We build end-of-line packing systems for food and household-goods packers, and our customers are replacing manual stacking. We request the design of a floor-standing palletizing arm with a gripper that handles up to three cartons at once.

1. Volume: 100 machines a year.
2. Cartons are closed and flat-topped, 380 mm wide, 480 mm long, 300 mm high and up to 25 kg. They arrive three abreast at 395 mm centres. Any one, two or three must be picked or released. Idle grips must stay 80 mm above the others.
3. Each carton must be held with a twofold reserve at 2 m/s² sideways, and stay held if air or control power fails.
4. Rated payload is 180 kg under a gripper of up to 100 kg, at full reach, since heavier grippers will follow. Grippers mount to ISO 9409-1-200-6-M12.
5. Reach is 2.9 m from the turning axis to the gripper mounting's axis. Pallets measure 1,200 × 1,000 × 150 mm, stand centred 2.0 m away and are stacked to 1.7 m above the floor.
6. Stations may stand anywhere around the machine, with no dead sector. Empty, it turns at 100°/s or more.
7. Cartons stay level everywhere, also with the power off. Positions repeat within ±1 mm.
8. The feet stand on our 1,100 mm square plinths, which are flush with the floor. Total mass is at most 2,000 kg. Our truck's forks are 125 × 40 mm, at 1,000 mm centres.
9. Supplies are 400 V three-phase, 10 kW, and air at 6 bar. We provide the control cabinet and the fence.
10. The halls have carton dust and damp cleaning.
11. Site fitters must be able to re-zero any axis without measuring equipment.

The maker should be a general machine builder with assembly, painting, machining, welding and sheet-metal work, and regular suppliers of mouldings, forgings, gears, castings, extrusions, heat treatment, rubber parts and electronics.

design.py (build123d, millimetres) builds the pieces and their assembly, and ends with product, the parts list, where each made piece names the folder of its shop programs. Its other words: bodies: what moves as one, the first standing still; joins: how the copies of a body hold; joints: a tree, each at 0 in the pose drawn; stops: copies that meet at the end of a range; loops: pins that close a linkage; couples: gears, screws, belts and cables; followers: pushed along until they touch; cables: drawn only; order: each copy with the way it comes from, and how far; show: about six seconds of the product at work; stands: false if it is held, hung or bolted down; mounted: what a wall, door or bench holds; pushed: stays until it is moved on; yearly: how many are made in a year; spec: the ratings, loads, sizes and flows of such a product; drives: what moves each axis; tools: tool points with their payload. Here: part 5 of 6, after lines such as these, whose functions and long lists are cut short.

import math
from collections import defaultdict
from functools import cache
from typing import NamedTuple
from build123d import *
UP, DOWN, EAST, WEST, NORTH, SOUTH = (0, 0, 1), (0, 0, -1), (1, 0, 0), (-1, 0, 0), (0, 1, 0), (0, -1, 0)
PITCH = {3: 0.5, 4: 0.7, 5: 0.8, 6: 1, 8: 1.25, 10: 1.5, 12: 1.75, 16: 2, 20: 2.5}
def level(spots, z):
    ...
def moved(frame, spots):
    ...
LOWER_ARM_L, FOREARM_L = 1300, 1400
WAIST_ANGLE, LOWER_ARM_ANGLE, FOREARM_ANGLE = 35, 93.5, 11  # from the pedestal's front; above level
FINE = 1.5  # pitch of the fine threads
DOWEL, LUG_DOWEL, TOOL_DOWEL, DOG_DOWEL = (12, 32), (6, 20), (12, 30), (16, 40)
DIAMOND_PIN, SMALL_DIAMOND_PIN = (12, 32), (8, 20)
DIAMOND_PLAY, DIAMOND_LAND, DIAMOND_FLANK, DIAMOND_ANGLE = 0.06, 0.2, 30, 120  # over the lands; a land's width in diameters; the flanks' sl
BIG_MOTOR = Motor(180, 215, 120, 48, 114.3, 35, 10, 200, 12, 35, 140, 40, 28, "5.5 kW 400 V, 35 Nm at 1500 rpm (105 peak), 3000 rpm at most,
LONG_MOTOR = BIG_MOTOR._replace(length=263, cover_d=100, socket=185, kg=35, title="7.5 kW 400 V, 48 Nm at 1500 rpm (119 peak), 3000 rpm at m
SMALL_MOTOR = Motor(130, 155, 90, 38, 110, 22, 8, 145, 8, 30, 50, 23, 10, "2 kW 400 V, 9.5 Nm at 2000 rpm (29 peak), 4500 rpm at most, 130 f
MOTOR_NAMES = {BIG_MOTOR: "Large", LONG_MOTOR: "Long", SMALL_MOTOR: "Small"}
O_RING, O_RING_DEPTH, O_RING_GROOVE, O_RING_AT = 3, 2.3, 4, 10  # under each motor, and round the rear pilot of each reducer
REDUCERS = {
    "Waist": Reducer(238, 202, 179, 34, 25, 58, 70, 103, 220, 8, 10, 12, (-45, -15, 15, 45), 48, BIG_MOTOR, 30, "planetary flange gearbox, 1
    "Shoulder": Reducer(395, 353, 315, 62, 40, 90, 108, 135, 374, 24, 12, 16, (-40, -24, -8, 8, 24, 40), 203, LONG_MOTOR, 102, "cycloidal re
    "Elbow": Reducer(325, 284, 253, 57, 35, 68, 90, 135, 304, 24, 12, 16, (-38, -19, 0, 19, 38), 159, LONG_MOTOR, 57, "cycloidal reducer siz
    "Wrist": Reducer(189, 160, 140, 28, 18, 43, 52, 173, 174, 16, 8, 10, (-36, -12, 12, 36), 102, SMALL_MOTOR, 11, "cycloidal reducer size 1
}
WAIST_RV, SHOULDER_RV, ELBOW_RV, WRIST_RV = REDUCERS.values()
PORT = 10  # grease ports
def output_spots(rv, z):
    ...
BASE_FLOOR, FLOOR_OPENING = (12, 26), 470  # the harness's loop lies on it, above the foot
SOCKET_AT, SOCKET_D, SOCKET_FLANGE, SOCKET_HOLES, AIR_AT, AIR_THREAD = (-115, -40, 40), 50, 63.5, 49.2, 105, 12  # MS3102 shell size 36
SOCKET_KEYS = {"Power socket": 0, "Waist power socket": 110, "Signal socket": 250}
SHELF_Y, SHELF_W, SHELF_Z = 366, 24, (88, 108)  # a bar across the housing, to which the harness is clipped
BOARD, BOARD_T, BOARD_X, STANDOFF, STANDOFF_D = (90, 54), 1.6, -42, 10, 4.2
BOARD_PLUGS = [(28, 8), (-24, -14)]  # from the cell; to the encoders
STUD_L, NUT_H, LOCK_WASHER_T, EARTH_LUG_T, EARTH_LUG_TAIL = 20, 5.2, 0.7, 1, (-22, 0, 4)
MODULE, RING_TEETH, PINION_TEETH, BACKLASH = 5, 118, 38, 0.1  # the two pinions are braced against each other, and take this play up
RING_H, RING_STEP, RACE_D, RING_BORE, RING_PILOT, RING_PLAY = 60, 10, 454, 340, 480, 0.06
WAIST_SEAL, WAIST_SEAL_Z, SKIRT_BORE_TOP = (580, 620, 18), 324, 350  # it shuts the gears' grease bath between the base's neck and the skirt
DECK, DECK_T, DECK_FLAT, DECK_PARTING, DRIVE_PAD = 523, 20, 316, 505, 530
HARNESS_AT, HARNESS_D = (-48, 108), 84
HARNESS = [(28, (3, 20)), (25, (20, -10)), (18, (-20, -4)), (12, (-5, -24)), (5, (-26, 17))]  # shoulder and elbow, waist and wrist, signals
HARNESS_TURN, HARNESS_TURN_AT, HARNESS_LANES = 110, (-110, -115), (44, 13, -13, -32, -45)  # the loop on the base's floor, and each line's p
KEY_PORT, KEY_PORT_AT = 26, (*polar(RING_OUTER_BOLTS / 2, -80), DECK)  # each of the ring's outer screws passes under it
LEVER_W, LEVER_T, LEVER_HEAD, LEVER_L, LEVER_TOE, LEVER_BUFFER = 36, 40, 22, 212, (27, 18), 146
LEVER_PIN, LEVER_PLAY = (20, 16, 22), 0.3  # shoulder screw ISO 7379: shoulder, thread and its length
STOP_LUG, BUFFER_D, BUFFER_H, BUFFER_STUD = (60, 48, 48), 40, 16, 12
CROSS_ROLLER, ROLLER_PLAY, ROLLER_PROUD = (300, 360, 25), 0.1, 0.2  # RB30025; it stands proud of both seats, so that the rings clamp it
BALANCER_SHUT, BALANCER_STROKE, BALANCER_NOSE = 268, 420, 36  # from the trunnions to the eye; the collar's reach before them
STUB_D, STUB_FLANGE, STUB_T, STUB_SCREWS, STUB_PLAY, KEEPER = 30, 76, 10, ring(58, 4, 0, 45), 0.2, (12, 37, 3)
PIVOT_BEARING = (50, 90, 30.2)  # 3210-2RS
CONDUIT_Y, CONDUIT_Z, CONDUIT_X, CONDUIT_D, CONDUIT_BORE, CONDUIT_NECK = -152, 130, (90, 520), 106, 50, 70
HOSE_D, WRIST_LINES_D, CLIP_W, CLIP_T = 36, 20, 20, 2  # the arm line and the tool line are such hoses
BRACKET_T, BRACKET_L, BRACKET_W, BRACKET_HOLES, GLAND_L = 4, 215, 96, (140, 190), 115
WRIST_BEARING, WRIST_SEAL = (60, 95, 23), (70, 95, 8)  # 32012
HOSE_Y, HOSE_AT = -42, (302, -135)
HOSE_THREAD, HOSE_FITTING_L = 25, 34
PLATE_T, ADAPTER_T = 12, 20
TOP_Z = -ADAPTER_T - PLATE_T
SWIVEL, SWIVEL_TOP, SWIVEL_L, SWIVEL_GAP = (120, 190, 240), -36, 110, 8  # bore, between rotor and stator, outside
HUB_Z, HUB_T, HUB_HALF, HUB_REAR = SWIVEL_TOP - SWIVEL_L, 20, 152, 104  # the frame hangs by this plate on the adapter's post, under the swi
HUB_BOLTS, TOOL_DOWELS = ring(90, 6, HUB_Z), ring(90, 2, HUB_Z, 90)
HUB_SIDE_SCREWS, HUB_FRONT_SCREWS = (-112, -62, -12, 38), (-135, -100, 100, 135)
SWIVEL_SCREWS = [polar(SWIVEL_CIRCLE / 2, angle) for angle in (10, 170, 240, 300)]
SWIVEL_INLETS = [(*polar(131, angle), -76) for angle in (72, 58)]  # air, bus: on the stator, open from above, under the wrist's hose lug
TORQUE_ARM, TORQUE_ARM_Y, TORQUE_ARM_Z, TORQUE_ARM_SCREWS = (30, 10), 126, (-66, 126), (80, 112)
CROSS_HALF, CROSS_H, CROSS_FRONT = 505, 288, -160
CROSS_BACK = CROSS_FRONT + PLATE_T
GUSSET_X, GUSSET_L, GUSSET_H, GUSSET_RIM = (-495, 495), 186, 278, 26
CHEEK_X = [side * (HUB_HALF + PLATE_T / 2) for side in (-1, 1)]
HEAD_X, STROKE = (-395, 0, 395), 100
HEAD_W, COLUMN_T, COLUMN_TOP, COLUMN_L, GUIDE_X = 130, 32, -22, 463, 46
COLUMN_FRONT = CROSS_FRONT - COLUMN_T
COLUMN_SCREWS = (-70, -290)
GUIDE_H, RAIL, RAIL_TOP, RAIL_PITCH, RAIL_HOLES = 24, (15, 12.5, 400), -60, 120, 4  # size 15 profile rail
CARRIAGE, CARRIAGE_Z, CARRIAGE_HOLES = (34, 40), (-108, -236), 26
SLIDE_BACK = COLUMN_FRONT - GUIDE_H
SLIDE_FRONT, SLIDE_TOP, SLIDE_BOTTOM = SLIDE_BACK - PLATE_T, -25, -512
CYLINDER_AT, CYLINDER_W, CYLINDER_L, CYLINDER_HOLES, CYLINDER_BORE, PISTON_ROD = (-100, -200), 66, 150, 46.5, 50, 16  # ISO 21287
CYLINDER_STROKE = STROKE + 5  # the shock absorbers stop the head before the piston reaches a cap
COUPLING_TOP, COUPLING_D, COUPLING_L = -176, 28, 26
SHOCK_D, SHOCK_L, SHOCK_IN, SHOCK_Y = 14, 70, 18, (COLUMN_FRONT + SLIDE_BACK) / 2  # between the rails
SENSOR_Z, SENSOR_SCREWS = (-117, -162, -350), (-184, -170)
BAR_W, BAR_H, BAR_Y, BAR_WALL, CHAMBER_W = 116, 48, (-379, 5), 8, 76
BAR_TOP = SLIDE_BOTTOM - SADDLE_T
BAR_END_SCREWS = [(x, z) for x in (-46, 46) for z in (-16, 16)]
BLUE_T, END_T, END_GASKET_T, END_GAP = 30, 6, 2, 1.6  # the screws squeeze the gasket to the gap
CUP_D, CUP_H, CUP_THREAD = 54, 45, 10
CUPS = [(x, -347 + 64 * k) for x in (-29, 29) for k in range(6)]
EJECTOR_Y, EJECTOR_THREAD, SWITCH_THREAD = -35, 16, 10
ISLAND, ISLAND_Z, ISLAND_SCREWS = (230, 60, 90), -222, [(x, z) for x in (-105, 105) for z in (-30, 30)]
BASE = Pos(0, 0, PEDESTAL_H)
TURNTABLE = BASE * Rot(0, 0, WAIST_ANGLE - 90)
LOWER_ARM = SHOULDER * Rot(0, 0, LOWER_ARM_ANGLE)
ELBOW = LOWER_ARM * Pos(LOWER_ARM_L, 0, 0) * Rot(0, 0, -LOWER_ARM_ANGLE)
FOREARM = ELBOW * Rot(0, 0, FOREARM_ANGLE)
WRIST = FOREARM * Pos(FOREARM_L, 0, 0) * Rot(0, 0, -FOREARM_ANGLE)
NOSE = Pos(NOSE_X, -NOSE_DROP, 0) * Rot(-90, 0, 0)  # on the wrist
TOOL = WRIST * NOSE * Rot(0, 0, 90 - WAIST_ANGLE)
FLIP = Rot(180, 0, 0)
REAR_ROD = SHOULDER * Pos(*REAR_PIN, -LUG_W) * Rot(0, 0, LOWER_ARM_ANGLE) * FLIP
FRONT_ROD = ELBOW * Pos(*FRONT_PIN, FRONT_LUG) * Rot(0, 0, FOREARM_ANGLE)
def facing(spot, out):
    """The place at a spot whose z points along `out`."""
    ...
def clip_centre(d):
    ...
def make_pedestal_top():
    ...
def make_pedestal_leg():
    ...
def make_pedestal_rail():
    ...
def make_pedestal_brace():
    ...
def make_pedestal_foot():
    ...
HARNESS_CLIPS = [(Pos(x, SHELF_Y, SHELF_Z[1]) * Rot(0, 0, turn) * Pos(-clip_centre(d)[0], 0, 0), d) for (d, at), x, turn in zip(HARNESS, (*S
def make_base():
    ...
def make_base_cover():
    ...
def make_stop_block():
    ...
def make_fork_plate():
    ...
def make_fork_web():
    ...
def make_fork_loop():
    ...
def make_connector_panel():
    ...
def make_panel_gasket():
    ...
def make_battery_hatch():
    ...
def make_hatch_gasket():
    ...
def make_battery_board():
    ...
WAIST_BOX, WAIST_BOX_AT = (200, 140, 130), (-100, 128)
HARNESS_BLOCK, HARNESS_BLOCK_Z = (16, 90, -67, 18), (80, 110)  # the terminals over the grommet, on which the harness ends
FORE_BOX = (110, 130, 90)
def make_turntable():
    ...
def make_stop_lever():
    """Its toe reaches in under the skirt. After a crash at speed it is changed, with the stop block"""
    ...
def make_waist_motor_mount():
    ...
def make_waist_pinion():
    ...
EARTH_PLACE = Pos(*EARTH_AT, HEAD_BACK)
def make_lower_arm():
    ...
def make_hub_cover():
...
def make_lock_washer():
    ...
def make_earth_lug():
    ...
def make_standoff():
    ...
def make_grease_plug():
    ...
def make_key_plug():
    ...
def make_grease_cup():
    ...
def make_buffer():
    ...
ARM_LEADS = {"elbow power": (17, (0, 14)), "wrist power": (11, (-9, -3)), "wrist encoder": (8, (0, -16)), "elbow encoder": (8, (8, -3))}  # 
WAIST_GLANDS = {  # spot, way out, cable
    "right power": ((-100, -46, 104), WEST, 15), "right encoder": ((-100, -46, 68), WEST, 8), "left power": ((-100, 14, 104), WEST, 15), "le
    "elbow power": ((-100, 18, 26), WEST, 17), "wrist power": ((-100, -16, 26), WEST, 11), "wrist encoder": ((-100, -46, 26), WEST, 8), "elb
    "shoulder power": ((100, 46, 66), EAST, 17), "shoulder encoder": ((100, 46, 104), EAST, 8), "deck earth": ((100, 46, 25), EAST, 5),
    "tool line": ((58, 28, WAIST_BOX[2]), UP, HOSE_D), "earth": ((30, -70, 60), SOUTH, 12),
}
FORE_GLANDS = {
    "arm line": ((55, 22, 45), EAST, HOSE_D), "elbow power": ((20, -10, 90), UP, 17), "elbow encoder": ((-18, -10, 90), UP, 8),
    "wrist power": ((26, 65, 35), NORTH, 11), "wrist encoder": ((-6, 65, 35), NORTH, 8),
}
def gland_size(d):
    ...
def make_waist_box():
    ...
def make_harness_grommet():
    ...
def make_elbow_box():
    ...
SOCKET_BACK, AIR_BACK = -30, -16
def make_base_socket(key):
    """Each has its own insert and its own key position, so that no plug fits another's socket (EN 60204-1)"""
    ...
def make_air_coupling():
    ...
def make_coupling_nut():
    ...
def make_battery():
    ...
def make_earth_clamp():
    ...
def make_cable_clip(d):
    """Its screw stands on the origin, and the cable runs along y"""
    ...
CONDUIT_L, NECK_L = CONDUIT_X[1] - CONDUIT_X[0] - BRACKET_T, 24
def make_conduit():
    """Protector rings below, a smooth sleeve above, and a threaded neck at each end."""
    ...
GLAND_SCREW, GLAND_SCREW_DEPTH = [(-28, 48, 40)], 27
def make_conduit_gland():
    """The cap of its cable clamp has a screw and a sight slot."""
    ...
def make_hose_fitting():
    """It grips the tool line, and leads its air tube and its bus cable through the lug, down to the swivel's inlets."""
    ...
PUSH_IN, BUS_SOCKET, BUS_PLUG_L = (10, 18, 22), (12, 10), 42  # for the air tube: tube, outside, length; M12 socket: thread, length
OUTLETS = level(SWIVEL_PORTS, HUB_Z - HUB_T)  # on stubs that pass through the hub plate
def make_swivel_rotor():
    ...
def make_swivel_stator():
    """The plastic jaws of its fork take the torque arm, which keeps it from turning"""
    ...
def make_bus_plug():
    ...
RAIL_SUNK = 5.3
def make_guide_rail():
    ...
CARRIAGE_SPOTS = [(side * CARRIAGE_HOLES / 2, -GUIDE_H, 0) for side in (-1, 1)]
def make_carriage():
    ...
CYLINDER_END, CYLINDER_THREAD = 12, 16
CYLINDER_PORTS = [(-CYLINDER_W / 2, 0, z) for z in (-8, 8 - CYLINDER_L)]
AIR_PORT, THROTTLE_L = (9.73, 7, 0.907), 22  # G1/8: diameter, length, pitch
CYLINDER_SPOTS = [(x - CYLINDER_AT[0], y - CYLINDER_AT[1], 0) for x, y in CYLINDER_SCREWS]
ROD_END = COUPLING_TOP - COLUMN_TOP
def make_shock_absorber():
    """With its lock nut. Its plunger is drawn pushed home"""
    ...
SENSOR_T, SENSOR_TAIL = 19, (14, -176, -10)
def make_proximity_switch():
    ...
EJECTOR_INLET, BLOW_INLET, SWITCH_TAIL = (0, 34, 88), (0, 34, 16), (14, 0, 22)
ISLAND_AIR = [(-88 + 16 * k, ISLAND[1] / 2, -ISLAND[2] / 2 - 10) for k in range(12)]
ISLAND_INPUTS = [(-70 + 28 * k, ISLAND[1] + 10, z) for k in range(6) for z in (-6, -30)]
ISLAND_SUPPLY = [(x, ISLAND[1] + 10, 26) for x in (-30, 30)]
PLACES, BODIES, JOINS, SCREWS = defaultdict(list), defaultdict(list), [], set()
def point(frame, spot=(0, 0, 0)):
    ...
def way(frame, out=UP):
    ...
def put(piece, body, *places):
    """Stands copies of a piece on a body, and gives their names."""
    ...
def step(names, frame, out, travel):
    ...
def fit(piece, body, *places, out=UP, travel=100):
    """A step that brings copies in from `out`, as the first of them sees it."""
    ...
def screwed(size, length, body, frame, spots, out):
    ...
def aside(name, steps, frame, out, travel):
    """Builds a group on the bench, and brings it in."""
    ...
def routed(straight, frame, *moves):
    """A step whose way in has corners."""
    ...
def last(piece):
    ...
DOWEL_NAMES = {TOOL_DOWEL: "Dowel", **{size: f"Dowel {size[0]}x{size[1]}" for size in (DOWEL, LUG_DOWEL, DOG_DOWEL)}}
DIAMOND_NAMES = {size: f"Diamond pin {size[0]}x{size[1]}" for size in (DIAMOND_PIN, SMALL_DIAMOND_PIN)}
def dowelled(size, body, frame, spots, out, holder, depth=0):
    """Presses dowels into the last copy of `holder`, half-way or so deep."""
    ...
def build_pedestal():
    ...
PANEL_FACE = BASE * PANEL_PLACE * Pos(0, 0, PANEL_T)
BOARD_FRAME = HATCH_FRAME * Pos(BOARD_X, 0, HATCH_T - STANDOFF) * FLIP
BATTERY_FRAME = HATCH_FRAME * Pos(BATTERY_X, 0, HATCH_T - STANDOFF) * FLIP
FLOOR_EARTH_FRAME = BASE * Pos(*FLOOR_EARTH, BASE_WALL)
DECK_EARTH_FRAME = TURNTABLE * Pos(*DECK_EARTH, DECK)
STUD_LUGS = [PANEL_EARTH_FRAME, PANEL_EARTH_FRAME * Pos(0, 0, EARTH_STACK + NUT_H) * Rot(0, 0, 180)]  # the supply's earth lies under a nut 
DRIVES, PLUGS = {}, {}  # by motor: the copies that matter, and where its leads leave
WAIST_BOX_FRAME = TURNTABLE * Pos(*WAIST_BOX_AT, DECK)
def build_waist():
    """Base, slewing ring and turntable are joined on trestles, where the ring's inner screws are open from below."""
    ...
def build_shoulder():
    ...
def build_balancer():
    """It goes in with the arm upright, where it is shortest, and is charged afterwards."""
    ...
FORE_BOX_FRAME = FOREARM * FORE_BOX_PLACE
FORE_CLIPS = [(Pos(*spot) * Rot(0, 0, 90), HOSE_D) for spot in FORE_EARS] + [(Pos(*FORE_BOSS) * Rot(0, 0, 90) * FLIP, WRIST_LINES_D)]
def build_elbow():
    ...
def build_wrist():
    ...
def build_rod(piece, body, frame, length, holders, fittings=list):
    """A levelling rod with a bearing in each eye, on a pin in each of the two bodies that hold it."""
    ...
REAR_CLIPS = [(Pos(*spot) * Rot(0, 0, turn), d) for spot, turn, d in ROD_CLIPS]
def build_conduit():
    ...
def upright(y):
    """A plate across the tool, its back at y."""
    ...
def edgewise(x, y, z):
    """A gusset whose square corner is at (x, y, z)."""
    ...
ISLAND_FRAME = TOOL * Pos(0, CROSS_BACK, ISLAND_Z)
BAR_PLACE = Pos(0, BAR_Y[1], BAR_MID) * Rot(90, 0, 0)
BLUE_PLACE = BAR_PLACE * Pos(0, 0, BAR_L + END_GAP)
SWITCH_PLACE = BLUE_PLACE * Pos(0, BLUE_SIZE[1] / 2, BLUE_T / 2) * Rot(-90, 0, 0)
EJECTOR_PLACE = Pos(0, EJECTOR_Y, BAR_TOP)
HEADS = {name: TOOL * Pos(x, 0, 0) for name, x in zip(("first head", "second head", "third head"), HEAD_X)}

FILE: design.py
def build_head(body, head):
    bar, slide, cylinder = head * BAR_PLACE, head * upright(SLIDE_BACK), head * Pos(*CYLINDER_AT, COLUMN_TOP)
    steps = [fit("Column", "tool", head)]
    for x in BOTH_GUIDES:
        guide = head * Pos(x, COLUMN_FRONT, 0)
        steps += [step(put("Guide rail", "tool", guide) + put("Guide carriage", body, *[guide * Pos(0, 0, z) for z in CARRIAGE_Z]), head, SOUTH, 100),
                  screwed(4, 16, "tool", guide, [(0, RAIL_SUNK - RAIL[1], z) for z in RAIL_SCREWS], SOUTH)]
    steps += [fit("Guide stop", "tool", head, out=DOWN), screwed(6, 25, "tool", head, STOP_SPOTS, DOWN), fit("Shock absorber", "tool", head * Pos(0, SHOCK_Y, COLUMN_BOTTOM), travel=30)]
    lower_shock, strikers = last("Shock absorber"), [slide * Pos(0, z, 0) * FLIP for z in STRIKER_Z]
    for z in SENSOR_Z:
        steps += [fit("Proximity switch", "tool", head * Pos(HEAD_W / 2, 0, z), out=EAST), screwed(3, 25, "tool", head, [(HEAD_W / 2 + SENSOR_T, y, z) for y in SENSOR_SCREWS], EAST)]
    carrier = [fit("Slide plate", body, slide),
               fit("Head gusset", body, head * edgewise(0, SLIDE_FRONT, SLIDE_BOTTOM), out=WEST),
               fit("Gusset screw", body, *[slide * Pos(*at, 0) * FLIP for at in SLIDE_KNEE_SCREWS], travel=30),
               fit("Saddle", body, head, out=DOWN), screwed(6, 25, body, head, SADDLE_UNDER, DOWN),
               dowelled(LUG_DOWEL, body, slide, SLIDE_HOLES[-1].spots, WEST, "Slide plate"),
               fit("Rod lug", body, head, out=WEST), screwed(6, 70, body, head, LUG_HOLES[0].spots, WEST),
               fit("Striker", body, *strikers)]
    striker_names = carrier[-1]["put"]
    carrier += [screwed(8, 20, body, place, STRIKER_SPOTS, UP) for place in strikers]
    steps += [*aside(f"{body} slide", carrier, head, SOUTH, 300), fit("Carriage screw", body, *[slide * Pos(*at, PLATE_T) for at in CARRIAGE_SCREWS], travel=30)]
    beam = [fit("Head beam", "tool", head),
            step(put("Cylinder barrel", "tool", cylinder) + put("Cylinder rod", body, cylinder), head, DOWN, 100),
            screwed(8, 50, "tool", head, level(CYLINDER_SCREWS, BEAM_TOP - BEAM_SUNK), UP),
            fit("Throttle valve", "tool", *[cylinder * Plane(port, x_dir=UP, z_dir=WEST).location for port in CYLINDER_PORTS], travel=20),
            fit("Floating coupling", body, head * Pos(*CYLINDER_AT, COUPLING_TOP), out=DOWN, travel=30),
            fit("Shock absorber", "tool", head * Pos(0, SHOCK_Y, COLUMN_TOP) * FLIP, travel=30)]
    steps += [*aside(f"{body} cylinder", beam, head, UP, 200), screwed(8, 50, "tool", head, level(BEAM_SCREWS, BEAM_TOP - BEAM_SUNK), UP), screwed(10, 65, body, head, LUG_HOLES[1].spots, DOWN)]
    vacuum = [fit("Vacuum bar", body, bar),
              fit("End gasket", body, bar * Pos(0, 0, BAR_L)), fit("Blue end", body, head * BLUE_PLACE), screwed(5, 35, body, head * BLUE_PLACE, level(BAR_END_SCREWS, BLUE_T - BLUE_SUNK), UP),
              fit("End gasket", body, bar * FLIP), fit("Rear end", body, bar * FLIP * Pos(0, 0, END_GAP)), screwed(5, 20, body, bar, level(BAR_END_SCREWS, -END_GAP - END_T), DOWN),
              fit("Suction cup", body, *[head * Pos(x, y, BAR_TOP - BAR_H) for x, y in CUPS], out=DOWN),
              fit("Ejector", body, head * EJECTOR_PLACE), fit("Vacuum switch", body, head * SWITCH_PLACE), fit("Port plug", body, head * BLUE_PLACE * Pos(*BLUE_PORT), travel=20)]
    steps += [*aside(f"{body} bar", vacuum, head, DOWN, 200), screwed(6, 25, body, head, SADDLE_OVER, UP)]
    DRIVES[body] = {"by": [last("Cylinder barrel"), last("Cylinder rod")], "stops": list(zip((0, STROKE), striker_names, (last("Shock absorber"), lower_shock)))}
    return [*aside(body, steps, head, SOUTH, 500), screwed(8, 25, "tool", head, [(x, CROSS_BACK, z) for x in BOTH_GUIDES for z in COLUMN_SCREWS], NORTH)]


def build_tool():
    """The frame is fitted out on the bench, and goes up on the adapter's post with its swivel and its heads."""
    cross, hub, nose = TOOL * upright(CROSS_BACK), TOOL * Pos(0, 0, HUB_Z - HUB_T), WRIST * NOSE
    arm = nose * Pos(0, TORQUE_ARM_Y, 0) * Rot(0, 0, 180) * Rot(90, 0, 0)
    from_behind = lambda screws: routed(screws, TOOL, (0, 0, -110), (0, 400, 0))
    frame = [fit("Cross plate", "tool", cross),
             fit("Frame gusset", "tool", *[TOOL * edgewise(x, CROSS_BACK, TOP_Z) for x in GUSSET_X], out=EAST),
             fit("Hub plate", "tool", hub, out=NORTH, travel=300),
             fit("Hub cheek", "tool", *[TOOL * edgewise(x, CROSS_BACK, TOP_Z) for x in CHEEK_X], out=EAST, travel=300),
             screwed(6, 25, "tool", cross, level(CROSS_GUSSET_SCREWS + CROSS_HUB_SCREWS, PLATE_T), UP),
             *[screwed(10, 35, "tool", TOOL, [(side * (HUB_HALF + PLATE_T), y, HUB_MID) for y in HUB_SIDE_SCREWS], (side, 0, 0)) for side in (-1, 1)],
             fit("Top plate", "tool", TOOL * Pos(0, 0, TOP_Z)),
             screwed(6, 25, "tool", TOOL, level(TOP_SCREWS, -ADAPTER_T), UP)]
    for body, head in HEADS.items():
        frame += build_head(body, head)
    frame += [fit("Valve island", "tool", ISLAND_FRAME, out=NORTH, travel=300), screwed(5, 16, "tool", ISLAND_FRAME, [(x, 6, z) for x, z in ISLAND_SCREWS], NORTH),
              step(put("Swivel rotor", "tool", TOOL) + put("Swivel stator", "wrist", nose), TOOL, UP, 250),
              from_behind(screwed(6, 30, "tool", hub, level(SWIVEL_SCREWS, 0), DOWN))]
    adapter = [fit("Tool adapter", "tool", TOOL), dowelled(TOOL_DOWEL, "tool", TOOL, FLANGE_PIN, UP, "Tool adapter"), dowelled(DOWEL, "tool", TOOL, TOOL_DOWELS, DOWN, "Tool adapter")]
    return [*aside("tool adapter", adapter, TOOL, DOWN, 100), screwed(12, 45, "tool", TOOL, level(FLANGE_BOLTS, -ADAPTER_T), DOWN),
            fit("Torque arm", "wrist", arm), screwed(8, 25, "wrist", arm, TORQUE_ARM_HOLES[0].spots, UP),
            *aside("tool frame", frame, TOOL, DOWN, 250),
            from_behind(screwed(12, 50, "tool", hub, level(HUB_BOLTS, 0), DOWN)),
            fit("Bus plug", "wrist", nose * Pos(*SWIVEL_INLETS[1]), travel=30), fit("Bus plug", "tool", TOOL * facing(OUTLETS[1], DOWN), travel=60)]


ORDER = [*build_pedestal(), *build_waist(), *build_shoulder(), *build_balancer(), *build_elbow(), *build_wrist(),
         *build_rod("Rear rod", "rear rod", REAR_ROD, LOWER_ARM_L, ("turntable", "elbow plate"), build_conduit),
         *build_rod("Front rod", "front rod", FRONT_ROD, FOREARM_L, ("elbow plate", "wrist")), *build_tool()]


# ---------------------------------------------------------------- cables and air lines

def via(body, frame, *stations):
    """Points of a cable on one body, each a spot and the way the cable runs there."""
    return [[body, point(frame, spot), way(frame, heading)] for spot, heading in stations]


def back(stations):
    return [[body, spot, [-v for v in heading]] for body, spot, heading in stations[::-1]]


def gland(body, frame, spot, out, d):
    """From the inside of a box to the mouth of a gland."""
    return via(body, frame, *[(tuple(Vector(spot) + Vector(out) * run), out) for run in (-8, gland_size(d)[2] + 2)])


def from_waist(name):
    return gland("turntable", WAIST_BOX_FRAME, *WAIST_GLANDS[name])


def from_elbow(name):
    return gland("forearm", FORE_BOX_FRAME, *FORE_GLANDS[name])


def cable(d, *parts, finish="black rubber"):
    return {"d": d, "finish": finish, "through": sum(parts, [])}


def through_deck(at, rise=24):
    """Up through the grommet, into the waist's junction box."""
    return via("turntable", TURNTABLE, *[((HARNESS_AT[0] + at[0], HARNESS_AT[1] + at[1], z), UP) for z in (DECK - 50, DECK + rise)])


def harness_loop(k):
    """Round the base's floor and up on the waist's axis, side by side, so that 1.5 m of each line share the waist's twist."""
    r, (x, y), z = HARNESS_TURN + HARNESS_LANES[k], HARNESS_TURN_AT, BASE_FLOOR[1] + 18
    rise = (x + r, 25 + 1.5 * point(TURNTABLE, (*HARNESS[k][1], 0))[1], 185)
    return via("ground", BASE, ((x - r, y + 60, z), SOUTH), ((x - r, y, z), SOUTH), ((x, y - r, z), EAST), ((x + r, y, z + 14), (0, 1, 0.3)), (rise, (0.1, 0.15, 1)))

def earth_wires():
    """From the waist power socket to the panel's stud, on to the base, and through the slewing ring to the turntable."""
    lug = lambda body, place, k=0: via(body, place * Pos(0, 0, LOCK_WASHER_T + k * EARTH_LUG_T), (EARTH_LUG_TAIL, EAST))
    wire = lambda *parts: cable(5, *parts, finish="#8fb32a rubber")
    return [wire(via("ground", PANEL_FACE, ((SOCKET_AT[1] + 8, -18, SOCKET_BACK), DOWN), ((0, -50, -52), EAST)), lug("ground", STUD_LUGS[0])),
            wire(back(lug("ground", STUD_LUGS[1])), via("ground", FLOOR_EARTH_FRAME, ((80, 4, 110), DOWN), ((10, 4, 62), WEST), ((-60, 0, 30), DOWN)), lug("ground", FLOOR_EARTH_FRAME)),
            wire(back(lug("ground", FLOOR_EARTH_FRAME * Rot(0, 0, 90), 1)), via("ground", BASE, ((60, 340, 42), SOUTH)), harness_loop(-1), through_deck(HARNESS[-1][1]),
                 via("turntable", WAIST_BOX_FRAME, ((2, -6, 58), WEST), ((-22, -8, 24), DOWN))),
            wire(from_waist("deck earth"), lug("turntable", DECK_EARTH_FRAME))]


def base_cables():
    """Each is clipped behind its socket, and rises through the slewing ring."""
    lines = []
    for k, ((d, at), x, tail) in enumerate(zip(HARNESS, (*SOCKET_AT, AIR_AT), (SOCKET_BACK, SOCKET_BACK, SOCKET_BACK, AIR_BACK))):
        clip = via("ground", BASE, *[((x, SHELF_Y + side * CLIP_W / 2, SHELF_Z[1] + clip_centre(d)[2]), SOUTH) for side in (1, -1)])
        lines.append(cable(d, via("ground", PANEL_FACE, ((x, 0, tail), DOWN)), clip, harness_loop(k), through_deck(at, HARNESS_BLOCK_Z[0]) if x in SOCKET_AT else through_deck(at)))
    return lines + [*[cable(1.6, via("ground", BATTERY_FRAME, ((-27, y, 12), WEST)), via("ground", BOARD_FRAME, ((44, y, 22), WEST), ((BOARD_PLUGS[0][0], y, BOARD_T), DOWN)), finish=finish)
                      for y, finish in ((BOARD_PLUGS[0][1] + 1.25, "red rubber"), (BOARD_PLUGS[0][1] - 1.25, "black rubber"))],
                    cable(5, via("ground", BOARD_FRAME, ((*BOARD_PLUGS[1], BOARD_T), UP)), via("ground", PANEL_FACE, ((SOCKET_AT[2] - 8, -17, SOCKET_BACK), UP)), finish="grey rubber")]


def arm_cables():
    table = lambda *stations: via("turntable", TURNTABLE, *stations)
    rod = lambda *stations: via("rear rod", REAR_ROD, *stations)
    elbow = lambda *stations: via("elbow plate", ELBOW, *stations)
    forearm = lambda *stations: via("forearm", FOREARM, *stations)
    wrist = lambda *stations: via("wrist", WRIST, *stations)
    to = lambda plug: [PLUGS[plug]]
    conduit = rod(*[((x, CONDUIT_Y, CONDUIT_Z), EAST) for x in (CONDUIT_X[0], CONDUIT_X[1] + GLAND_L)])
    clip = lambda on, place, d, y=0: on((moved(place, [Vector(clip_centre(d)) + (y, 0, 0)])[0], EAST))
    inside_forearm = lambda y: forearm(((470, y, -124), (1, 0, 1.2)), ((620, y + 10, -50), EAST), ((960, y + 10, -20), EAST), ((1100, y, -67), (1, 0, -1.7)))
    hose_start, (lug_x, lug_z) = wrist(((70, 150, 45), (1, 0.6, 0.1))), HOSE_AT
    from_lug = lambda k, side, end: [*wrist(*[((lug_x + side * 5, HOSE_Y + y, lug_z), SOUTH) for y in (10, -66)]), *via("wrist", WRIST * NOSE * Pos(*SWIVEL_INLETS[k]), ((0, 0, end + 60), DOWN), ((0, 0, end), DOWN))]
    to_island = lambda k, side, end: [*via("tool", TOOL * Pos(*OUTLETS[k]), ((0, 0, -end), DOWN)), *via("tool", TOOL, ((side * 35, 20, ISLAND_Z - 22), SOUTH)), *via("tool", ISLAND_FRAME, (ISLAND_SUPPLY[k], SOUTH))]
    mouth = CONDUIT_X[0] - BRACKET_T - GLAND_L
    # The arm line's leads leave their hose in the conduit, and hang in a loop behind the junction box, which opens and closes with the shoulder.
    leads = [cable(d, from_waist(name), table(((-460 + 2 * y, 122 + 2.2 * z, 635), UP), ((-375, 140 + 1.8 * z, 718 - 1.5 * y), (1, 0.2, -0.1)), ((-300, 160 + 1.4 * z, 712 - 1.5 * y), (1, 0.2, 0))),
                   rod(*[((x, CONDUIT_Y + y, CONDUIT_Z + z), EAST) for x in (mouth, CONDUIT_X[0])])) for name, (d, (y, z)) in ARM_LEADS.items()]
    return [
        cable(15, from_waist("right power"), table(((-370, -20, 600), SOUTH), ((-390, -330, 680), (0, -1, 0.6))), to("right power")),
        cable(8, from_waist("right encoder"), table(((-340, -20, 570), SOUTH), ((-350, -290, 720), (0, -0.7, 1))), to("right encoder")),
        cable(15, from_waist("left power"), table(((-340, 270, 655), (-0.4, 1, 0.2)), ((-370, 410, 720), (0.3, 1, 0.5))), to("left power")),
        cable(8, from_waist("left encoder"), table(((-320, 240, 630), (-0.5, 1, 0.6)), ((-350, 340, 770), (0.3, 0.8, 1))), to("left encoder")),
        cable(17, from_waist("shoulder power"), table(((118, 255, 610), (0.2, 1, 0.5))), to("shoulder power")),
        cable(8, from_waist("shoulder encoder"), table(((150, 230, 630), (0.6, 1, 0)), ((188, 390, 670), (0, 0.8, 1))), to("shoulder encoder")),
        cable(12, from_waist("earth"), table(((-70, -60, 583), SOUTH), ((-75, -205, 740), (0, -0.3, 1)), ((30, -285, 950), (1, -0.3, 0.7))), via("lower arm", LOWER_ARM * EARTH_PLACE, ((-110, 0, 58), (1, -0.3, 0)), ((-28, 0, 16), (1, 0, -0.5)))),
        *leads,
        cable(HOSE_D, conduit, clip(rod, *REAR_CLIPS[1]),
              elbow(((-470, 200, -160), (0.3, 1, -0.1)), ((-20, 450, -200), EAST)), back(from_elbow("arm line"))),
        cable(17, from_elbow("elbow power"), forearm(((200, 110, -375), (-1, 1, -0.1))), to("elbow power")),
        cable(8, from_elbow("elbow encoder"), forearm(((200, 50, -430), (-1, 0.7, -0.5))), to("elbow encoder")),
        cable(11, from_elbow("wrist power"), inside_forearm(22), clip(forearm, *FORE_CLIPS[2], 4),
              wrist(((60, 190, -70), (1, 0.6, 0.3)), ((280, 245, -15), (1, -0.1, 0.2)), ((354, 130, 0), SOUTH)), to("wrist power")),
        cable(8, from_elbow("wrist encoder"), inside_forearm(8), clip(forearm, *FORE_CLIPS[2], -6), wrist(((40, 140, -120), (1, 0.5, 0.1)), ((270, 140, -90), EAST)), to("wrist encoder")),
        cable(HOSE_D, from_waist("tool line"), table(((-50, 255, 915), (-0.2, 0.4, 1))), rod(((170, -60, 232), (1, -0.7, -0.1)), ((430, -235, 185), (1, -0.2, -0.3)), ((640, -240, 110), (1, 0.1, -0.3))),
              clip(rod, *REAR_CLIPS[0]), elbow(((-600, 220, -130), (0.1, 1, 0)), ((0, 500, -110), (1, -0.1, 0))), forearm(((420, 260, -90), (1, -0.5, 0.15))),
              clip(forearm, *FORE_CLIPS[0]), clip(forearm, *FORE_CLIPS[1]),
              forearm(((1270, 240, 20), EAST)), hose_start),
        cable(HOSE_D, hose_start, wrist(((200, 195, 20), (1, 0, -0.6)), ((285, 125, -85), (0.3, -1, -0.9)), *[((lug_x, HOSE_Y + y, lug_z), SOUTH) for y in (HOSE_FITTING_L, 10)]), finish="#22306e rubber"),
        cable(PUSH_IN[0], from_lug(0, -1, 0)), cable(PUSH_IN[0], to_island(0, -1, 0)),
        cable(8, from_lug(1, 1, BUS_PLUG_L)), cable(8, to_island(1, 1, BUS_PLUG_L)),
    ]


def head_cables(k, body, head):
    """Two tubes to the cylinder, two to the ejector, and the leads of four switches."""
    x, tool, island = HEAD_X[k], lambda *stations: via("tool", head, *stations), lambda spot, out: via("tool", ISLAND_FRAME, (spot, out))
    port = lambda n: via("tool", head * Pos(*CYLINDER_AT, COLUMN_TOP) * Pos(-THROTTLE_L, 0, 0), (CYLINDER_PORTS[n], EAST))
    gap, lines = -200, []  # where the tubes pass the cross plate
    for n, z in enumerate((-120, -215)):
        side = math.copysign(1, x + gap)
        lines.append(cable(6, island(ISLAND_AIR[4 * k + n], DOWN), tool(((gap - 55 * side, -60 - 12 * n, -290), (side, 0, 0.2)), ((gap, -154, z), (0, -1, 0.7))), port(n)))
    for n, (d, inlet) in enumerate(((8, EJECTOR_INLET), (6, BLOW_INLET))):
        lines.append(cable(d, island(ISLAND_AIR[4 * k + 2 + n], DOWN), tool(((135 - 0.08 * x, 60 - 20 * n, -380 - 20 * n), (0.3, 1, -0.3))),
                           via(body, head, ((55 - 10 * n, 170 - 50 * n, -440 - 50 * n), (-1, 0, -0.2))), via(body, head * EJECTOR_PLACE, (inlet, SOUTH))))
    for n, z in enumerate(SENSOR_Z):
        start = via("tool", head * Pos(HEAD_W / 2, 0, z), (SENSOR_TAIL, (0.6, 0, -1)))
        drop = tool(((HEAD_W / 2 + 52 - 6 * n, -178, TOP_Z - CROSS_H + 10), DOWN)) if z > -CROSS_H else []  # it turns below the cross plate's edge
        lines.append(cable(4, start, drop, tool(((HEAD_W / 2 + 30, -110, min(z - 40, -345) - 6 * n), NORTH)), via("tool", TOOL, ((0.2 * x + 20 * n, -10, -280), (-x / 400, 0, 1))), island(ISLAND_INPUTS[4 * k + n], SOUTH)))
    lines.append(cable(4, via(body, head * SWITCH_PLACE, (SWITCH_TAIL, (0, 1, 0.8))), via(body, head, ((-40, -320, -496), (-0.5, 1, -0.2)), ((-84, -220, -500), NORTH)),
                       tool(((-100, -90, -440), (0, 1, 1))), via("tool", TOOL, ((0.2 * x - 20, 0, -290), (-x / 400, 0, 1))), island(ISLAND_INPUTS[4 * k + 3], SOUTH)))
    return lines


# ---------------------------------------------------------------- pieces, joints and drives, as the product lists them

CREAM, BLACK, GREY, WHITE, ANODISED = "#e6e6d2 paint", "#1b1d22 paint", "#a9aba6 paint", "#eef0f0 paint", "#d8d6e0 anodised aluminium"
IRON, LIGHT_ALLOY, MILD_STEEL, SHEET_STEEL = "ductile iron", "aluminium A356", "mild steel S235", "steel DC01"
ALLOY_STEEL, CARBON_STEEL, PLATE_ALLOY, PROFILE_ALLOY, RUBBER = "alloy steel 42CrMo4", "steel C45", "aluminium 6061-T6", "aluminium 6063-T6", "rubber NBR"
MADE = {
    (MILD_STEEL, BLACK): ["Pedestal foot", "Pedestal leg", "Pedestal rail", "Pedestal brace", "Pedestal top"],
    ("structural steel S355", GREY): ["Fork plate", "Fork web", "Fork loop"],
    (IRON, CREAM): ["Base", "Turntable", "Lower arm", "Elbow plate", "Rear rod"],  # the elbow plate sees 65 MPa at the ends of the shoulder's swing, where the rear rod pulls 10 kN
    (LIGHT_ALLOY, CREAM): ["Forearm", "Front rod"],  # used as cast
    ("aluminium A356-T6", CREAM): ["Wrist"],  # hardened before it is milled: its blends see 88 MPa in a hard stop
    (SHEET_STEEL, CREAM): ["Connector panel", "Battery hatch", "Base cover", "Hub cover"],
    (SHEET_STEEL, WHITE): ["Conduit bracket"],
    (MILD_STEEL, CREAM): ["Torque arm"],
    ("stainless steel 304", "steel"): ["Trunnion shim"],
    (MILD_STEEL, "blackened steel"): ["Inner clamp ring", "Outer clamp ring", "Pin washer"],
    (ALLOY_STEEL, "steel"): ["Waist pinion", "Rod pin", "Balancer pin"],
    (ALLOY_STEEL, "#e0b050 paint"): ["Stop block", "Stop lever"],
    (CARBON_STEEL, "blackened steel"): ["Striker"],
    (CARBON_STEEL, CREAM): ["Wrist trunnion", "Tool flange"],
    (PLATE_ALLOY, CREAM): ["Eye cap"],
    (PLATE_ALLOY, BLACK): ["Waist motor mount"],
    (PLATE_ALLOY, "black anodised aluminium"): ["Guide stop", "Rod lug"],
    (PLATE_ALLOY, ANODISED): ["Tool adapter", "Top plate", "Cross plate", "Frame gusset", "Hub plate", "Hub cheek", "Head beam", "Slide plate", "Head gusset", "Saddle", "Rear end"],
    (PROFILE_ALLOY, ANODISED): ["Column", "Vacuum bar"],
    (PLATE_ALLOY, "#22306e anodised aluminium"): ["Blue end"],
    (RUBBER, "black rubber"): ["End gasket"],
    ("foam", "black rubber"): ["Panel gasket", "Hatch gasket"],
    ("FR4", "green"): ["Battery board"],
}


def threads(spots, out, size, length, male=False, pitch=None):
    """Threads that run in from spots on a face that looks toward `out`."""
    return [{"male": male, "d": size, "pitch": pitch or PITCH[size], "from": list(spot), "to": list(Vector(spot) - Vector(out) * length)} for spot in spots]


def stem(size, length, pitch=None):
    return threads([(0, 0, 0)], UP, size, length, True, pitch)


def bought(title, material, finish, grams, screwed_by=None):
    return {"bought": title, "material": material, "finish": finish, "grams": round(grams, 1), **({"threads": screwed_by} if screwed_by else {})}


def motor_pieces(size, motor):
    title = f"AC servo motor {motor.title}, with shaft seal, 24 V brake and absolute encoder"
    part = lambda material, finish, share, *more: bought(title, material, finish, 1000 * motor.kg * share, *more)
    sockets = [thread for spot, d in ((power_socket(motor), motor.plug), (encoder_socket(motor), ENCODER_PLUG)) for thread in threads([spot], WEST, d, SOCKET_L, True, 1)]
    return {f"{size} motor housing": part("aluminium", BLACK, 0.25, sockets), f"{size} motor stator": part("steel", "copper", 0.36), f"{size} motor rotor": part("steel", "steel", 0.27),
            f"{size} motor bearing": part("steel", "steel", 0.015), f"{size} motor brake": part("steel", "blackened steel", 0.08), f"{size} motor encoder": part("PBT", "black plastic", 0.01)}


def reducer_pieces(kind, rv):
    part = lambda finish, share, *more, material="steel": bought(f"{rv.title}, {rv.ratio}:1, with input gear and O-ring", material, finish, 1000 * rv.kg * share, *more)
    gears, carrier = ({"planet": 0.037}, 0.566) if rv is WAIST_RV else ({"disc": 0.09, "crank": 0.014}, 0.455)
    return {f"{kind} reducer case": part("blackened steel", 0.25), f"{kind} reducer bearing": part("steel", 0.026), f"{kind} reducer seal": part("black rubber", 0.002, material=RUBBER),
            f"{kind} reducer ring": part("black rubber", 0.0002, material=RUBBER),
            f"{kind} reducer carrier": part("steel", carrier, threads(output_spots(rv, rv.face), UP, rv.output_screw, output_thread(rv))),
            **{f"{kind} reducer {name}": part("steel", share) for name, share in gears.items()}, f"{kind} input gear": part("steel", 0.019, threads([tuple(set_screw_place(rv).position)], WEST, 8, 8))}


def bearing_pieces(piece, title, grams):
    return {f"{piece} inner ring": bought(title, "bearing steel 100Cr6", "steel", 0.4 * grams), f"{piece} outer ring": bought(title, "bearing steel 100Cr6", "steel", 0.6 * grams)}


def plug_piece(title, d, finish, grams):
    return bought(title, "zinc", finish, grams, threads([(0, 0, 0)], DOWN, d, SOCKET_L, pitch=1))


SLEWING_RING = f"four-point ball slewing ring {RACE_D}, outer gear module {MODULE}, {RING_TEETH} ground teeth, sealed, greased from below"
LINEAR_GUIDE, CYLINDER = f"profile rail guide size 15, {RAIL[2]} long, two carriages", f"compact air cylinder ISO 21287, bore {CYLINDER_BORE}, stroke {CYLINDER_STROKE}"
GAS_BALANCER = f"pulling nitrogen balancer cylinder, 19 to 25 kN over its stroke of {BALANCER_STROKE}, with trunnion collar and rod eye"
ROTARY_UNION = f"through-bore rotary union with slip ring, bore {SWIVEL[0]}, {SWIVEL[2]} x {SWIVEL_L}, one air way of 8 mm with push-in fittings, six poles 24 V 4 A on M12 sockets"
BOUGHT = {
    **{name: piece for motor, size in MOTOR_NAMES.items() for name, piece in motor_pieces(size, motor).items()},
    **{f"{MOTOR_NAMES[motor]} O-ring": {"bought": f"ORING {int(motor.spigot)}x{O_RING}"} for motor in (BIG_MOTOR, SMALL_MOTOR)},
    **{name: piece for kind, rv in REDUCERS.items() for name, piece in reducer_pieces(kind, rv).items()},
    "Slewing ring gear": bought(SLEWING_RING, ALLOY_STEEL, "steel", 48000),
    "Slewing ring race": bought(SLEWING_RING, ALLOY_STEEL, "steel", 30000),
    **bearing_pieces("Elbow bearing", "crossed roller bearing RB30025, 300 x 360 x 25, sealed", 5900),
    **bearing_pieces("Wrist bearing", "tapered roller bearing 32012, 60 x 95 x 23", 590),
    **bearing_pieces("Rod bearing", "double-row angular contact bearing 3210-2RS, 50 x 90 x 30.2", 700),
    "Wrist seal": bought("shaft seal 70 x 95 x 8", RUBBER, "black rubber", 40),
    "Waist seal": bought("shaft seal with outer lip, {} x {} x {}".format(*WAIST_SEAL), RUBBER, "black rubber", 700),
    "Balancer barrel": bought(GAS_BALANCER, "steel", BLACK, 15000),
    "Balancer rod": bought(GAS_BALANCER, "steel", "chrome", 3400),
    "Keeper washer": bought(f"large washer ISO 7093 M{KEEPER[0]}", "steel", "zinc steel", 22),
    "Buffer": bought(f"polyurethane stop buffer {BUFFER_D} x {BUFFER_H}, 90 Shore A, on a steel disc with M8 stud", "TPU", "#e0c060 plastic", 55, stem(8, BUFFER_STUD)),
    "Key plug": bought(f"screw plug DIN 908 M{KEY_PORT} x {FINE}", "steel", "zinc steel", 75, stem(KEY_PORT, 16, FINE)),
    "Shoulder screw": bought(f"shoulder screw ISO 7379, {LEVER_PIN[0]} x {LEVER_T}, M{LEVER_PIN[1]}", "steel", "blackened steel", 200, stem(*LEVER_PIN[1:])),
    "Grease plug": bought("screw plug DIN 908 M10", "steel", "zinc steel", 11, stem(PORT, 10)),
    "Port plug": bought("screw plug DIN 908 M10", "brass", "nickel", 12, stem(PORT, 10)),
    "Grease cup": bought("spring-fed grease cup 20 ml, M10 stem", "PP", "#e0b050 plastic", 30, stem(PORT, 10)),
    "Power socket": bought("panel socket MS3102 size 36, normal key, 500 V, seven poles of 80 A for 10 mm2 and four of 13 A", "aluminium", "#55603f paint", 220),
    "Waist power socket": bought("panel socket MS3102 size 36, alternate key X, 500 V, ten poles of 46 A for 6 mm2 and six of 13 A", "aluminium", "#55603f paint", 200),
    "Signal socket": bought("panel socket MS3102 size 36, alternate key Y, 48 poles, 24 V 13 A", "aluminium", "#55603f paint", 160),
    "Air coupling": bought("bulkhead air coupling M12, 8 bore", "brass", "nickel", 60, stem(AIR_THREAD, -AIR_BACK)),
    "Encoder battery": bought("encoder battery box, 3.6 V 2.6 Ah, closed case with two leads", "PP", "black plastic", 45),
    "Waist junction box": bought("die-cast junction box {} x {} x {} with terminals and glands".format(*WAIST_BOX), "aluminium", CREAM, 3200),
    "Harness grommet": bought(f"slit cable grommet {HARNESS_D}, for five cables, with strain relief", RUBBER, "black rubber", 110),
    **{f"Cable clip {d}": bought(f"rubber-lined P-clip DIN 3016, {d} x {CLIP_W}, for M8", "steel", "zinc steel", d) for d in (WRIST_LINES_D, HOSE_D, *[d for place, d in HARNESS_CLIPS])},
    "Elbow junction box": bought("die-cast junction box {} x {} x {} with terminals and glands".format(*FORE_BOX), "aluminium", CREAM, 1300),
    "Large power plug": plug_piece("keyed M40 angle plug, 630 V 70 A, with brake pins", BIG_MOTOR.plug, BLACK, 420),
    "Small power plug": plug_piece("keyed M23 angle plug, 630 V 20 A, with brake pins", SMALL_MOTOR.plug, "nickel", 150),
    "Encoder plug": plug_piece("keyed M17 angle plug, 9 poles", ENCODER_PLUG, BLACK, 70),
    "Earth clamp": bought("earth strap clamp M6", "brass", "#5c5e60 paint", 110),
    "Conduit": bought("cable conduit NW 70 with protector rings", "PA6", "black plastic", 1500, threads([(0, 0, -NECK_L)], DOWN, CONDUIT_NECK, NECK_L, True, 2) + threads([(0, 0, CONDUIT_L + NECK_L)], UP, CONDUIT_NECK, NECK_L, True, 2)),
    "Conduit gland": bought("conduit gland NW 70 with cable clamp", "PA6", "white plastic", 550, threads([(0, 0, 0)], DOWN, CONDUIT_NECK, NECK_L, pitch=2) + threads(GLAND_SCREW, NORTH, 10, GLAND_SCREW_DEPTH)),
    "Hose fitting": bought(f"hose fitting with strain relief, {HOSE_D} hose, M{HOSE_THREAD} x {FINE}", "brass", "nickel", 150, stem(HOSE_THREAD, 12, FINE)),
    "Swivel rotor": bought(ROTARY_UNION, "aluminium", "aluminium", 3200, threads(level(SWIVEL_SCREWS, HUB_Z), DOWN, 6, 14) + threads(OUTLETS[1:], UP, *BUS_SOCKET, True, 1)),
    "Swivel stator": bought(ROTARY_UNION, "aluminium", "aluminium", 3800, threads(SWIVEL_INLETS[1:], DOWN, *BUS_SOCKET, True, 1)),
    "Bus plug": bought("keyed M12 plug, 8 poles", "zinc", "nickel", 30, threads([(0, 0, 0)], DOWN, *BUS_SOCKET, pitch=1)),
    "Guide rail": bought(LINEAR_GUIDE, "steel", "steel", 520),
    "Guide carriage": bought(LINEAR_GUIDE, "steel", "steel", 100, threads(CARRIAGE_SPOTS, SOUTH, 4, 6)),
    "Cylinder barrel": bought(CYLINDER, "aluminium", "aluminium", 850, threads(CYLINDER_SPOTS, UP, 8, CYLINDER_THREAD) + threads(CYLINDER_PORTS, WEST, *AIR_PORT[:2], pitch=AIR_PORT[2])),
    "Cylinder rod": bought(CYLINDER, "stainless steel 304", "steel", 330, threads([(0, 0, ROD_END)], DOWN, 10, CYLINDER_THREAD)),
    "Throttle valve": bought("one-way exhaust throttle G1/8, for 6 mm tube", "brass", "nickel", 18, stem(AIR_PORT[0], AIR_PORT[1] - 1, AIR_PORT[2])),
    "Floating coupling": bought("floating rod coupling M10, 2.5 kN, 1 mm and 4 degrees", "steel", "blackened steel", 110,
                                threads([(0, 0, 0)], DOWN, 10, CYLINDER_THREAD - 2, True) + threads([(0, 0, -COUPLING_L)], DOWN, 10, CYLINDER_THREAD)),
    "Shock absorber": bought(f"hydraulic shock absorber M{SHOCK_D} x {FINE}, stroke 10, 30 J a stroke, with stop face and lock nut", "steel", "blackened steel", 70, stem(SHOCK_D, SHOCK_IN, FINE)),
    "Proximity switch": bought("inductive proximity switch, block type, range 4 mm, 24 V PNP", "PBT", "black plastic", 40),
    "Suction cup": bought(f"bellows suction cup {CUP_D}, M10 stem with flow restrictor", "TPU", "#0c8a55 rubber", 35, threads([(0, 0, 0)], DOWN, CUP_THREAD, BAR_WALL - 1, True)),
    "Ejector": bought("multi-stage vacuum ejector with non-return valve and blow-off inlet, 6 bar, 340 l/min, M16 stem", "aluminium", BLACK, 420, stem(EJECTOR_THREAD, BAR_WALL - 1)),
    "Vacuum switch": bought("vacuum switch, 24 V PNP, M10 stem", "PBT", "black plastic", 60, stem(SWITCH_THREAD, 8)),
    "Valve island": bought("fieldbus valve island 24 V, three 5/3 valves with load-holding checks, six 3/2 valves, 12 inputs", "aluminium", "#3a3d42 paint", 1900),
    "Standoff": bought(f"blind self-clinching standoff M3 x {STANDOFF}", "steel", "zinc steel", 1, threads([(0, 0, STANDOFF)], UP, 3, 6)),
    "Earth stud": {"bought": f"STUD M6x{STUD_L}"},
    "Earth nut": {"bought": "ISO4032 M6"},
    "Lock washer": bought("toothed lock washer DIN 6798 A6.4", "steel", "zinc steel", 0.3),
    "Earth lug": bought("crimp ring lug DIN 46234, M6, 6 mm2", "copper", "tin", 2),
    "Set screw": {"bought": "ISO4026 M8x8"},
    "Carriage screw": {"bought": "ISO10642 M4x16", "finish": "zinc steel"},
    "Gusset screw": {"bought": "ISO10642 M5x20", "finish": "zinc steel"},
    "Coupling nut": {"bought": f"ISO4035 M{AIR_THREAD}"},
    **{name: {"bought": f"ISO2338 {d}x{length}"} for (d, length), name in DOWEL_NAMES.items()},
    **{name: bought(f"diamond locating pin, hardened, shank {d} m6, head {d - DIAMOND_PLAY:g} over its lands, {length} long", "steel", "steel", 0.005 * d * d * length) for (d, length), name in DIAMOND_NAMES.items()},
    **{f"Screw M{size}x{length}": {"bought": f"ISO4762 M{size}x{length}", "finish": "blackened steel" if size > 8 else "zinc steel"} for size, length in sorted(SCREWS)},
}


def hinge(name, on, moves, frame, axis=UP, **more):
    return {"name": name, "type": "hinge", "on": on, "moves": moves, "at": point(frame), "axis": way(frame, axis), **more}


def rotor_hinge(name, on, axis):
    return hinge(f"{name} rotor", on, f"{name} rotor", DRIVES[name]["at"], axis)


def geared(name, joint, ratio):
    return {"follows": f"{name} rotor", "drive": joint, "ratio": ratio, "between": DRIVES[name]["gear"], "unit": True}


def servo(joint, name, rated, peak, speed):
    return {"joint": joint, "by": DRIVES[name]["by"], "rated": rated, "peak": peak, "speed": speed, "brake": True}


def placed(piece, shape):
    return [place * shape for place in PLACES[piece]]


WAIST_SIDES = ("left", "right")
ELBOW_BEND = LOWER_ARM_ANGLE - FOREARM_ANGLE

if __name__ == "__main__":
    assembly = Compound(children=[
        *placed("Pedestal foot", make_pedestal_foot()),  # Pedestal foot
        *placed("Pedestal leg", make_pedestal_leg()),  # Pedestal leg
        *placed("Pedestal rail", make_pedestal_rail()),  # Pedestal rail
        *placed("Pedestal brace", make_pedestal_brace()),  # Pedestal brace
        *placed("Pedestal top", make_pedestal_top()),  # Pedestal top
        *placed("Connector panel", make_connector_panel()),  # Connector panel
        *placed("Power socket", make_base_socket(SOCKET_KEYS["Power socket"])),  # Power socket
        *placed("Waist power socket", make_base_socket(SOCKET_KEYS["Waist power socket"])),  # Waist power socket
        *placed("Signal socket", make_base_socket(SOCKET_KEYS["Signal socket"])),  # Signal socket
        *placed("Air coupling", make_air_coupling()),  # Air coupling
        *placed("Coupling nut", make_coupling_nut()),  # Coupling nut
        *placed("Earth stud", make_earth_stud()),  # Earth stud
        *placed("Lock washer", make_lock_washer()),  # Lock washer
        *placed("Earth lug", make_earth_lug()),  # Earth lug
        *placed("Earth nut", make_earth_nut()),  # Earth nut
        *placed("Battery hatch", make_battery_hatch()),  # Battery hatch
        *placed("Standoff", make_standoff()),  # Standoff
        *placed("Battery board", make_battery_board()),  # Battery board
        *placed("Encoder battery", make_battery()),  # Encoder battery
        *placed("Base", make_base()),  # Base
        *placed("Fork plate", make_fork_plate()),  # Fork plate
        *placed("Fork web", make_fork_web()),  # Fork web
        *placed("Fork loop", make_fork_loop()),  # Fork loop
        *placed("Grease cup", make_grease_cup()),  # Grease cup
        *placed("Stop block", make_stop_block()),  # Stop block
        *placed("Base cover", make_base_cover()),  # Base cover
        *placed("Panel gasket", make_panel_gasket()),  # Panel gasket
        *placed("Hatch gasket", make_hatch_gasket()),  # Hatch gasket
        *placed("Cable clip 28", make_cable_clip(HARNESS[0][0])),  # Cable clip 28
        *placed("Cable clip 25", make_cable_clip(HARNESS[1][0])),  # Cable clip 25
        *placed("Cable clip 18", make_cable_clip(HARNESS[2][0])),  # Cable clip 18
        *placed("Cable clip 12", make_cable_clip(HARNESS[3][0])),  # Cable clip 12
        *placed("Waist seal", make_waist_seal()),  # Waist seal
        *placed("Turntable", make_turntable()),  # Turntable
        *placed("Grease plug", make_grease_plug()),  # Grease plug
        *placed("Key plug", make_key_plug()),  # Key plug
        *placed("Stop lever", make_stop_lever()),  # Stop lever
        *placed("Shoulder screw", make_shoulder_screw()),  # Shoulder screw
        *placed("Harness grommet", make_harness_grommet()),  # Harness grommet
        *placed("Slewing ring gear", make_ring_gear()),  # Slewing ring gear
        *placed("Slewing ring race", make_ring_race()),  # Slewing ring race
        *placed("Waist junction box", make_waist_box()),  # Waist junction box
        *placed("Waist reducer case", make_reducer_case(WAIST_RV)),  # Waist reducer case
        *placed("Waist reducer bearing", make_reducer_bearing(WAIST_RV)),  # Waist reducer bearing
        *placed("Waist reducer seal", make_reducer_seal(WAIST_RV)),  # Waist reducer seal
        *placed("Waist reducer ring", make_reducer_ring(WAIST_RV)),  # Waist reducer ring
        *placed("Waist reducer carrier", make_reducer_carrier(WAIST_RV)),  # Waist reducer carrier
        *placed("Waist reducer planet", make_reducer_planet(WAIST_RV)),  # Waist reducer planet
        *placed("Waist pinion", make_waist_pinion()),  # Waist pinion
        *placed("Waist motor mount", make_waist_motor_mount()),  # Waist motor mount
        *placed("Large motor housing", make_motor_housing(BIG_MOTOR)),  # Large motor housing
        *placed("Large motor stator", make_motor_stator(BIG_MOTOR)),  # Large motor stator
        *placed("Large motor rotor", make_motor_rotor(BIG_MOTOR)),  # Large motor rotor
        *placed("Large motor bearing", make_motor_bearing(BIG_MOTOR)),  # Large motor bearing
        *placed("Large motor brake", make_motor_brake(BIG_MOTOR)),  # Large motor brake
        *placed("Large motor encoder", make_motor_encoder(BIG_MOTOR)),  # Large motor encoder
        *placed("Large O-ring", make_o_ring(int(BIG_MOTOR.spigot))),  # Large O-ring
        *placed("Waist input gear", make_input_gear(WAIST_RV)),  # Waist input gear
        *placed("Set screw", make_set_screw()),  # Set screw
        *placed("Large power plug", make_plug(BIG_MOTOR.plug)),  # Large power plug
        *placed("Encoder plug", make_plug(ENCODER_PLUG)),  # Encoder plug
        *placed("Lower arm", make_lower_arm()),  # Lower arm
        *placed("Buffer", make_buffer()),  # Buffer
        *placed("Earth clamp", make_earth_clamp()),  # Earth clamp
        *placed("Shoulder reducer case", make_reducer_case(SHOULDER_RV)),  # Shoulder reducer case
        *placed("Shoulder reducer bearing", make_reducer_bearing(SHOULDER_RV)),  # Shoulder reducer bearing
        *placed("Shoulder reducer seal", make_reducer_seal(SHOULDER_RV)),  # Shoulder reducer seal
        *placed("Shoulder reducer ring", make_reducer_ring(SHOULDER_RV)),  # Shoulder reducer ring
        *placed("Shoulder reducer carrier", make_reducer_carrier(SHOULDER_RV)),  # Shoulder reducer carrier
        *placed("Shoulder reducer disc", make_reducer_disc(SHOULDER_RV)),  # Shoulder reducer disc
        *placed("Shoulder reducer crank", make_reducer_crank(SHOULDER_RV)),  # Shoulder reducer crank
        *placed("Hub cover", make_hub_cover()),  # Hub cover
        *placed("Long motor housing", make_motor_housing(LONG_MOTOR)),  # Long motor housing
        *placed("Long motor stator", make_motor_stator(LONG_MOTOR)),  # Long motor stator

        *placed("Long motor rotor", make_motor_rotor(LONG_MOTOR)),  # Long motor rotor
        *placed("Long motor bearing", make_motor_bearing(LONG_MOTOR)),  # Long motor bearing
        *placed("Long motor brake", make_motor_brake(LONG_MOTOR)),  # Long motor brake
        *placed("Long motor encoder", make_motor_encoder(LONG_MOTOR)),  # Long motor encoder
        *placed("Shoulder input gear", make_input_gear(SHOULDER_RV)),  # Shoulder input gear
        *placed("Balancer barrel", make_balancer_barrel()),  # Balancer barrel
        *placed("Balancer rod", make_balancer_rod()),  # Balancer rod
        *placed("Balancer pin", make_balancer_pin()),  # Balancer pin
        *placed("Keeper washer", make_keeper_washer()),  # Keeper washer
        *placed("Elbow plate", make_elbow_plate()),  # Elbow plate
        *placed("Elbow bearing inner ring", make_inner_ring(CROSS_ROLLER)),  # Elbow bearing inner ring
        *placed("Elbow bearing outer ring", make_outer_ring(CROSS_ROLLER)),  # Elbow bearing outer ring
        *placed("Outer clamp ring", make_outer_clamp_ring()),  # Outer clamp ring
        *placed("Forearm", make_forearm()),  # Forearm
        *placed("Elbow reducer case", make_reducer_case(ELBOW_RV)),  # Elbow reducer case
        *placed("Elbow reducer bearing", make_reducer_bearing(ELBOW_RV)),  # Elbow reducer bearing
        *placed("Elbow reducer seal", make_reducer_seal(ELBOW_RV)),  # Elbow reducer seal
        *placed("Elbow reducer ring", make_reducer_ring(ELBOW_RV)),  # Elbow reducer ring
        *placed("Elbow reducer carrier", make_reducer_carrier(ELBOW_RV)),  # Elbow reducer carrier
        *placed("Elbow reducer disc", make_reducer_disc(ELBOW_RV)),  # Elbow reducer disc
        *placed("Elbow reducer crank", make_reducer_crank(ELBOW_RV)),  # Elbow reducer crank
        *placed("Elbow junction box", make_elbow_box()),  # Elbow junction box
        *placed("Cable clip 36", make_cable_clip(HOSE_D)),  # Cable clip 36
        *placed("Cable clip 20", make_cable_clip(WRIST_LINES_D)),  # Cable clip 20
        *placed("Wrist bearing inner ring", make_inner_ring(WRIST_BEARING)),  # Wrist bearing inner ring
        *placed("Wrist bearing outer ring", make_outer_ring(WRIST_BEARING)),  # Wrist bearing outer ring
        *placed("Wrist seal", make_wrist_seal()),  # Wrist seal
        *placed("Inner clamp ring", make_inner_clamp_ring()),  # Inner clamp ring
        *placed("Elbow input gear", make_input_gear(ELBOW_RV)),  # Elbow input gear
        *placed("Wrist", make_wrist()),  # Wrist
        *placed("Hose fitting", make_hose_fitting()),  # Hose fitting
        *placed("Wrist reducer case", make_reducer_case(WRIST_RV)),  # Wrist reducer case
        *placed("Wrist reducer bearing", make_reducer_bearing(WRIST_RV)),  # Wrist reducer bearing
        *placed("Wrist reducer seal", make_reducer_seal(WRIST_RV)),  # Wrist reducer seal
        *placed("Wrist reducer ring", make_reducer_ring(WRIST_RV)),  # Wrist reducer ring
        *placed("Wrist reducer carrier", make_reducer_carrier(WRIST_RV)),  # Wrist reducer carrier
        *placed("Wrist reducer disc", make_reducer_disc(WRIST_RV)),  # Wrist reducer disc
        *placed("Wrist reducer crank", make_reducer_crank(WRIST_RV)),  # Wrist reducer crank
        *placed("Tool flange", make_tool_flange()),  # Tool flange
        *placed("Trunnion shim", make_trunnion_shim()),  # Trunnion shim
        *placed("Wrist trunnion", make_wrist_trunnion()),  # Wrist trunnion
        *placed("Small motor housing", make_motor_housing(SMALL_MOTOR)),  # Small motor housing
        *placed("Small motor stator", make_motor_stator(SMALL_MOTOR)),  # Small motor stator
        *placed("Small motor rotor", make_motor_rotor(SMALL_MOTOR)),  # Small motor rotor
        *placed("Small motor bearing", make_motor_bearing(SMALL_MOTOR)),  # Small motor bearing
        *placed("Small motor brake", make_motor_brake(SMALL_MOTOR)),  # Small motor brake
        *placed("Small motor encoder", make_motor_encoder(SMALL_MOTOR)),  # Small motor encoder
        *placed("Small O-ring", make_o_ring(SMALL_MOTOR.spigot)),  # Small O-ring
        *placed("Wrist input gear", make_input_gear(WRIST_RV)),  # Wrist input gear
        *placed("Small power plug", make_plug(SMALL_MOTOR.plug)),  # Small power plug
        *placed("Rod pin", make_rod_pin()),  # Rod pin
        *placed("Rear rod", make_rear_rod()),  # Rear rod
        *placed("Rod bearing inner ring", make_inner_ring(PIVOT_BEARING)),  # Rod bearing inner ring
        *placed("Rod bearing outer ring", make_outer_ring(PIVOT_BEARING)),  # Rod bearing outer ring
        *placed("Conduit bracket", make_conduit_bracket()),  # Conduit bracket
        *placed("Conduit", make_conduit()),  # Conduit
        *placed("Conduit gland", make_conduit_gland()),  # Conduit gland
        *placed("Pin washer", make_pin_washer()),  # Pin washer
        *placed("Eye cap", make_eye_cap()),  # Eye cap
        *placed("Front rod", make_front_rod()),  # Front rod
        *placed("Cross plate", make_cross_plate()),  # Cross plate
        *placed("Frame gusset", make_frame_gusset()),  # Frame gusset
        *placed("Hub plate", make_hub_plate()),  # Hub plate
        *placed("Hub cheek", make_hub_cheek()),  # Hub cheek
        *placed("Torque arm", make_torque_arm()),  # Torque arm
        *placed("Top plate", make_top_plate()),  # Top plate
        *placed("Tool adapter", make_tool_adapter()),  # Tool adapter
        *placed("Dowel", make_dowel(*TOOL_DOWEL)),  # Dowel
        *placed("Dowel 12x32", make_dowel(*DOWEL)),  # Dowel 12x32
        *placed("Dowel 16x40", make_dowel(*DOG_DOWEL)),  # Dowel 16x40
        *placed("Dowel 6x20", make_dowel(*LUG_DOWEL)),  # Dowel 6x20
        *placed("Diamond pin 12x32", make_diamond_pin(*DIAMOND_PIN)),  # Diamond pin 12x32
        *placed("Diamond pin 8x20", make_diamond_pin(*SMALL_DIAMOND_PIN)),  # Diamond pin 8x20
        *placed("Swivel rotor", make_swivel_rotor()),  # Swivel rotor
        *placed("Swivel stator", make_swivel_stator()),  # Swivel stator
        *placed("Bus plug", make_bus_plug()),  # Bus plug
        *placed("Column", make_column()),  # Column
        *placed("Guide rail", make_guide_rail()),  # Guide rail
        *placed("Guide carriage", make_carriage()),  # Guide carriage
        *placed("Guide stop", make_guide_stop()),  # Guide stop
        *placed("Shock absorber", make_shock_absorber()),  # Shock absorber
        *placed("Proximity switch", make_proximity_switch()),  # Proximity switch
        *placed("Slide plate", make_slide_plate()),  # Slide plate
        *placed("Head gusset", make_head_gusset()),  # Head gusset
        *placed("Saddle", make_saddle()),  # Saddle
        *placed("Rod lug", make_rod_lug()),  # Rod lug
        *placed("Striker", make_striker()),  # Striker
        *placed("Gusset screw", make_countersunk_screw(5, 20)),  # Gusset screw
